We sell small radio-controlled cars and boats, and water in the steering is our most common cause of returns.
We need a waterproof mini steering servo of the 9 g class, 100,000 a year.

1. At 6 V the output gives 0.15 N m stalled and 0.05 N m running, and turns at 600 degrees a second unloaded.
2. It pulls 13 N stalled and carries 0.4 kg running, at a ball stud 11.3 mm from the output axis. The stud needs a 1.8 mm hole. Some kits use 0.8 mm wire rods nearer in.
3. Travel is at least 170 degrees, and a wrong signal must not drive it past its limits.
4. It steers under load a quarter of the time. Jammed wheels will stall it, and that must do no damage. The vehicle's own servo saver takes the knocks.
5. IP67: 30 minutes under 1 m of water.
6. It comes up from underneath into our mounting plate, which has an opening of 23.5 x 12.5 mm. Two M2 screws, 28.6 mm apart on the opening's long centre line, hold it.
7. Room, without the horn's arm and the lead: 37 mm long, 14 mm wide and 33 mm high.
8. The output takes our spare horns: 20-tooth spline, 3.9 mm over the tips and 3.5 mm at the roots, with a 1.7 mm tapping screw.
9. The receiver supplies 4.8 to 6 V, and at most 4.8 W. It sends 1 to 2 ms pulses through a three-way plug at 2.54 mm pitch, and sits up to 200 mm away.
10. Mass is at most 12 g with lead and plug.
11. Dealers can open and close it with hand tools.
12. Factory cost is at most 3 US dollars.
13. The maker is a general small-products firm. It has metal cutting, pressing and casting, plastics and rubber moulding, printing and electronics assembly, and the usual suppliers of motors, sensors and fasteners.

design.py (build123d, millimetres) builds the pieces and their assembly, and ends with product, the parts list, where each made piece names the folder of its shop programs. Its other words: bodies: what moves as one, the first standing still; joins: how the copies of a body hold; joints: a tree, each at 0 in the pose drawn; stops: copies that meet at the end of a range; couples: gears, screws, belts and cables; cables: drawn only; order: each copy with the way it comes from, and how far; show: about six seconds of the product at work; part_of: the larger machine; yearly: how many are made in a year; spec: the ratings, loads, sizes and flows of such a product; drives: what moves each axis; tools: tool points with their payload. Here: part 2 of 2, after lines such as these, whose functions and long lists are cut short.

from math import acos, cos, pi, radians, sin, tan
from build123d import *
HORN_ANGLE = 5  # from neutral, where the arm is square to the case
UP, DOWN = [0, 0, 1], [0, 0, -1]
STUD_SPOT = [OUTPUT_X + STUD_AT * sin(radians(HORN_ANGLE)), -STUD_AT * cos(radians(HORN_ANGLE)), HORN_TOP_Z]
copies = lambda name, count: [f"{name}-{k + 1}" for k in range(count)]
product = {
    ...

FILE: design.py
    # The lead comes with its plug, its grommet and three formed, tinned tails. Once the grommet is seated, with a dab of neutral-curing (alkoxy) silicone sealant,
    # the board goes on over the tails, the motor's tags and the potentiometer's pins; all are soldered from below, and the board is lacquered.
    # Grease: 0.1 g of silicone grease with PTFE, on the gear pin, the potentiometer's shaft, all teeth, the output's hub and the shaft seal.
    "order": [
        {"put": ["Middle body-1"]},
        {"put": ["Gear pin-1"], "from": UP, "travel": 6},
        {"group": "motor", "steps": [{"put": ["Motor-1", "Motor shaft-1"]}, {"put": ["Motor pinion-1"], "from": UP, "travel": 4}]},
        {"put": ["@motor"], "from": DOWN, "travel": 18},
        {"put": ["Potentiometer-1", "Potentiometer shaft-1"], "from": DOWN, "travel": 22},
        {"put": ["Grommet-1"], "from": DOWN, "travel": 8},
        {"put": ["Control board-1"], "from": DOWN, "travel": 6},
        {"put": ["First gear-1"], "from": UP, "travel": 10},
        {"put": ["Second gear-1"], "from": UP, "travel": 10},
        {"put": ["Third gear-1"], "from": UP, "travel": 10},
        {"put": ["Output gear-1"], "from": UP, "travel": 10},
        {"put": ["Shaft seal-1"], "from": UP, "travel": 8},
        {"put": ["Seam seal-1"], "from": UP, "travel": 14},
        {"put": ["Gear cover-1"], "from": UP, "travel": 14},
        {"group": "lid", "steps": [{"put": ["Bottom lid-1"]}, {"put": ["Seam seal-2"], "from": UP, "travel": 4}, {"put": copies("Screw seal", 4), "from": DOWN, "travel": 4}]},
        {"put": ["@lid"], "from": DOWN, "travel": 6},
        {"put": copies("Case screw", 4), "from": DOWN, "travel": 21},
        {"put": ["Horn-1"], "from": UP, "travel": 6},
        {"put": ["Horn screw-1"], "from": UP, "travel": 8},
        {"put": ["Plug-1", *copies("Plug contact", 3)], "from": UP, "travel": 6},
    ],
    "show": [
        {"move": {"output": 45 - HORN_ANGLE}, "seconds": 0.8},
        {"move": {"output": -45 - HORN_ANGLE}, "seconds": 1.2},
        {"move": {"output": 90 - HORN_ANGLE}, "seconds": 1.4},
        {"move": {"output": -90 - HORN_ANGLE}, "seconds": 1.8},
        {"move": {"output": 0}, "seconds": 1},
    ],
    "part_of": "radio-controlled car or boat",
    "spec": {"grams": 10, "volts": 6, "watts": 4.8, "ip": 67,
             "loads": [{"joint": "output", "newton_metres": 0.15}, {"on": "Horn-1", "newtons": 13, "way": [1, 0, 0], "at": STUD_SPOT}]},
}
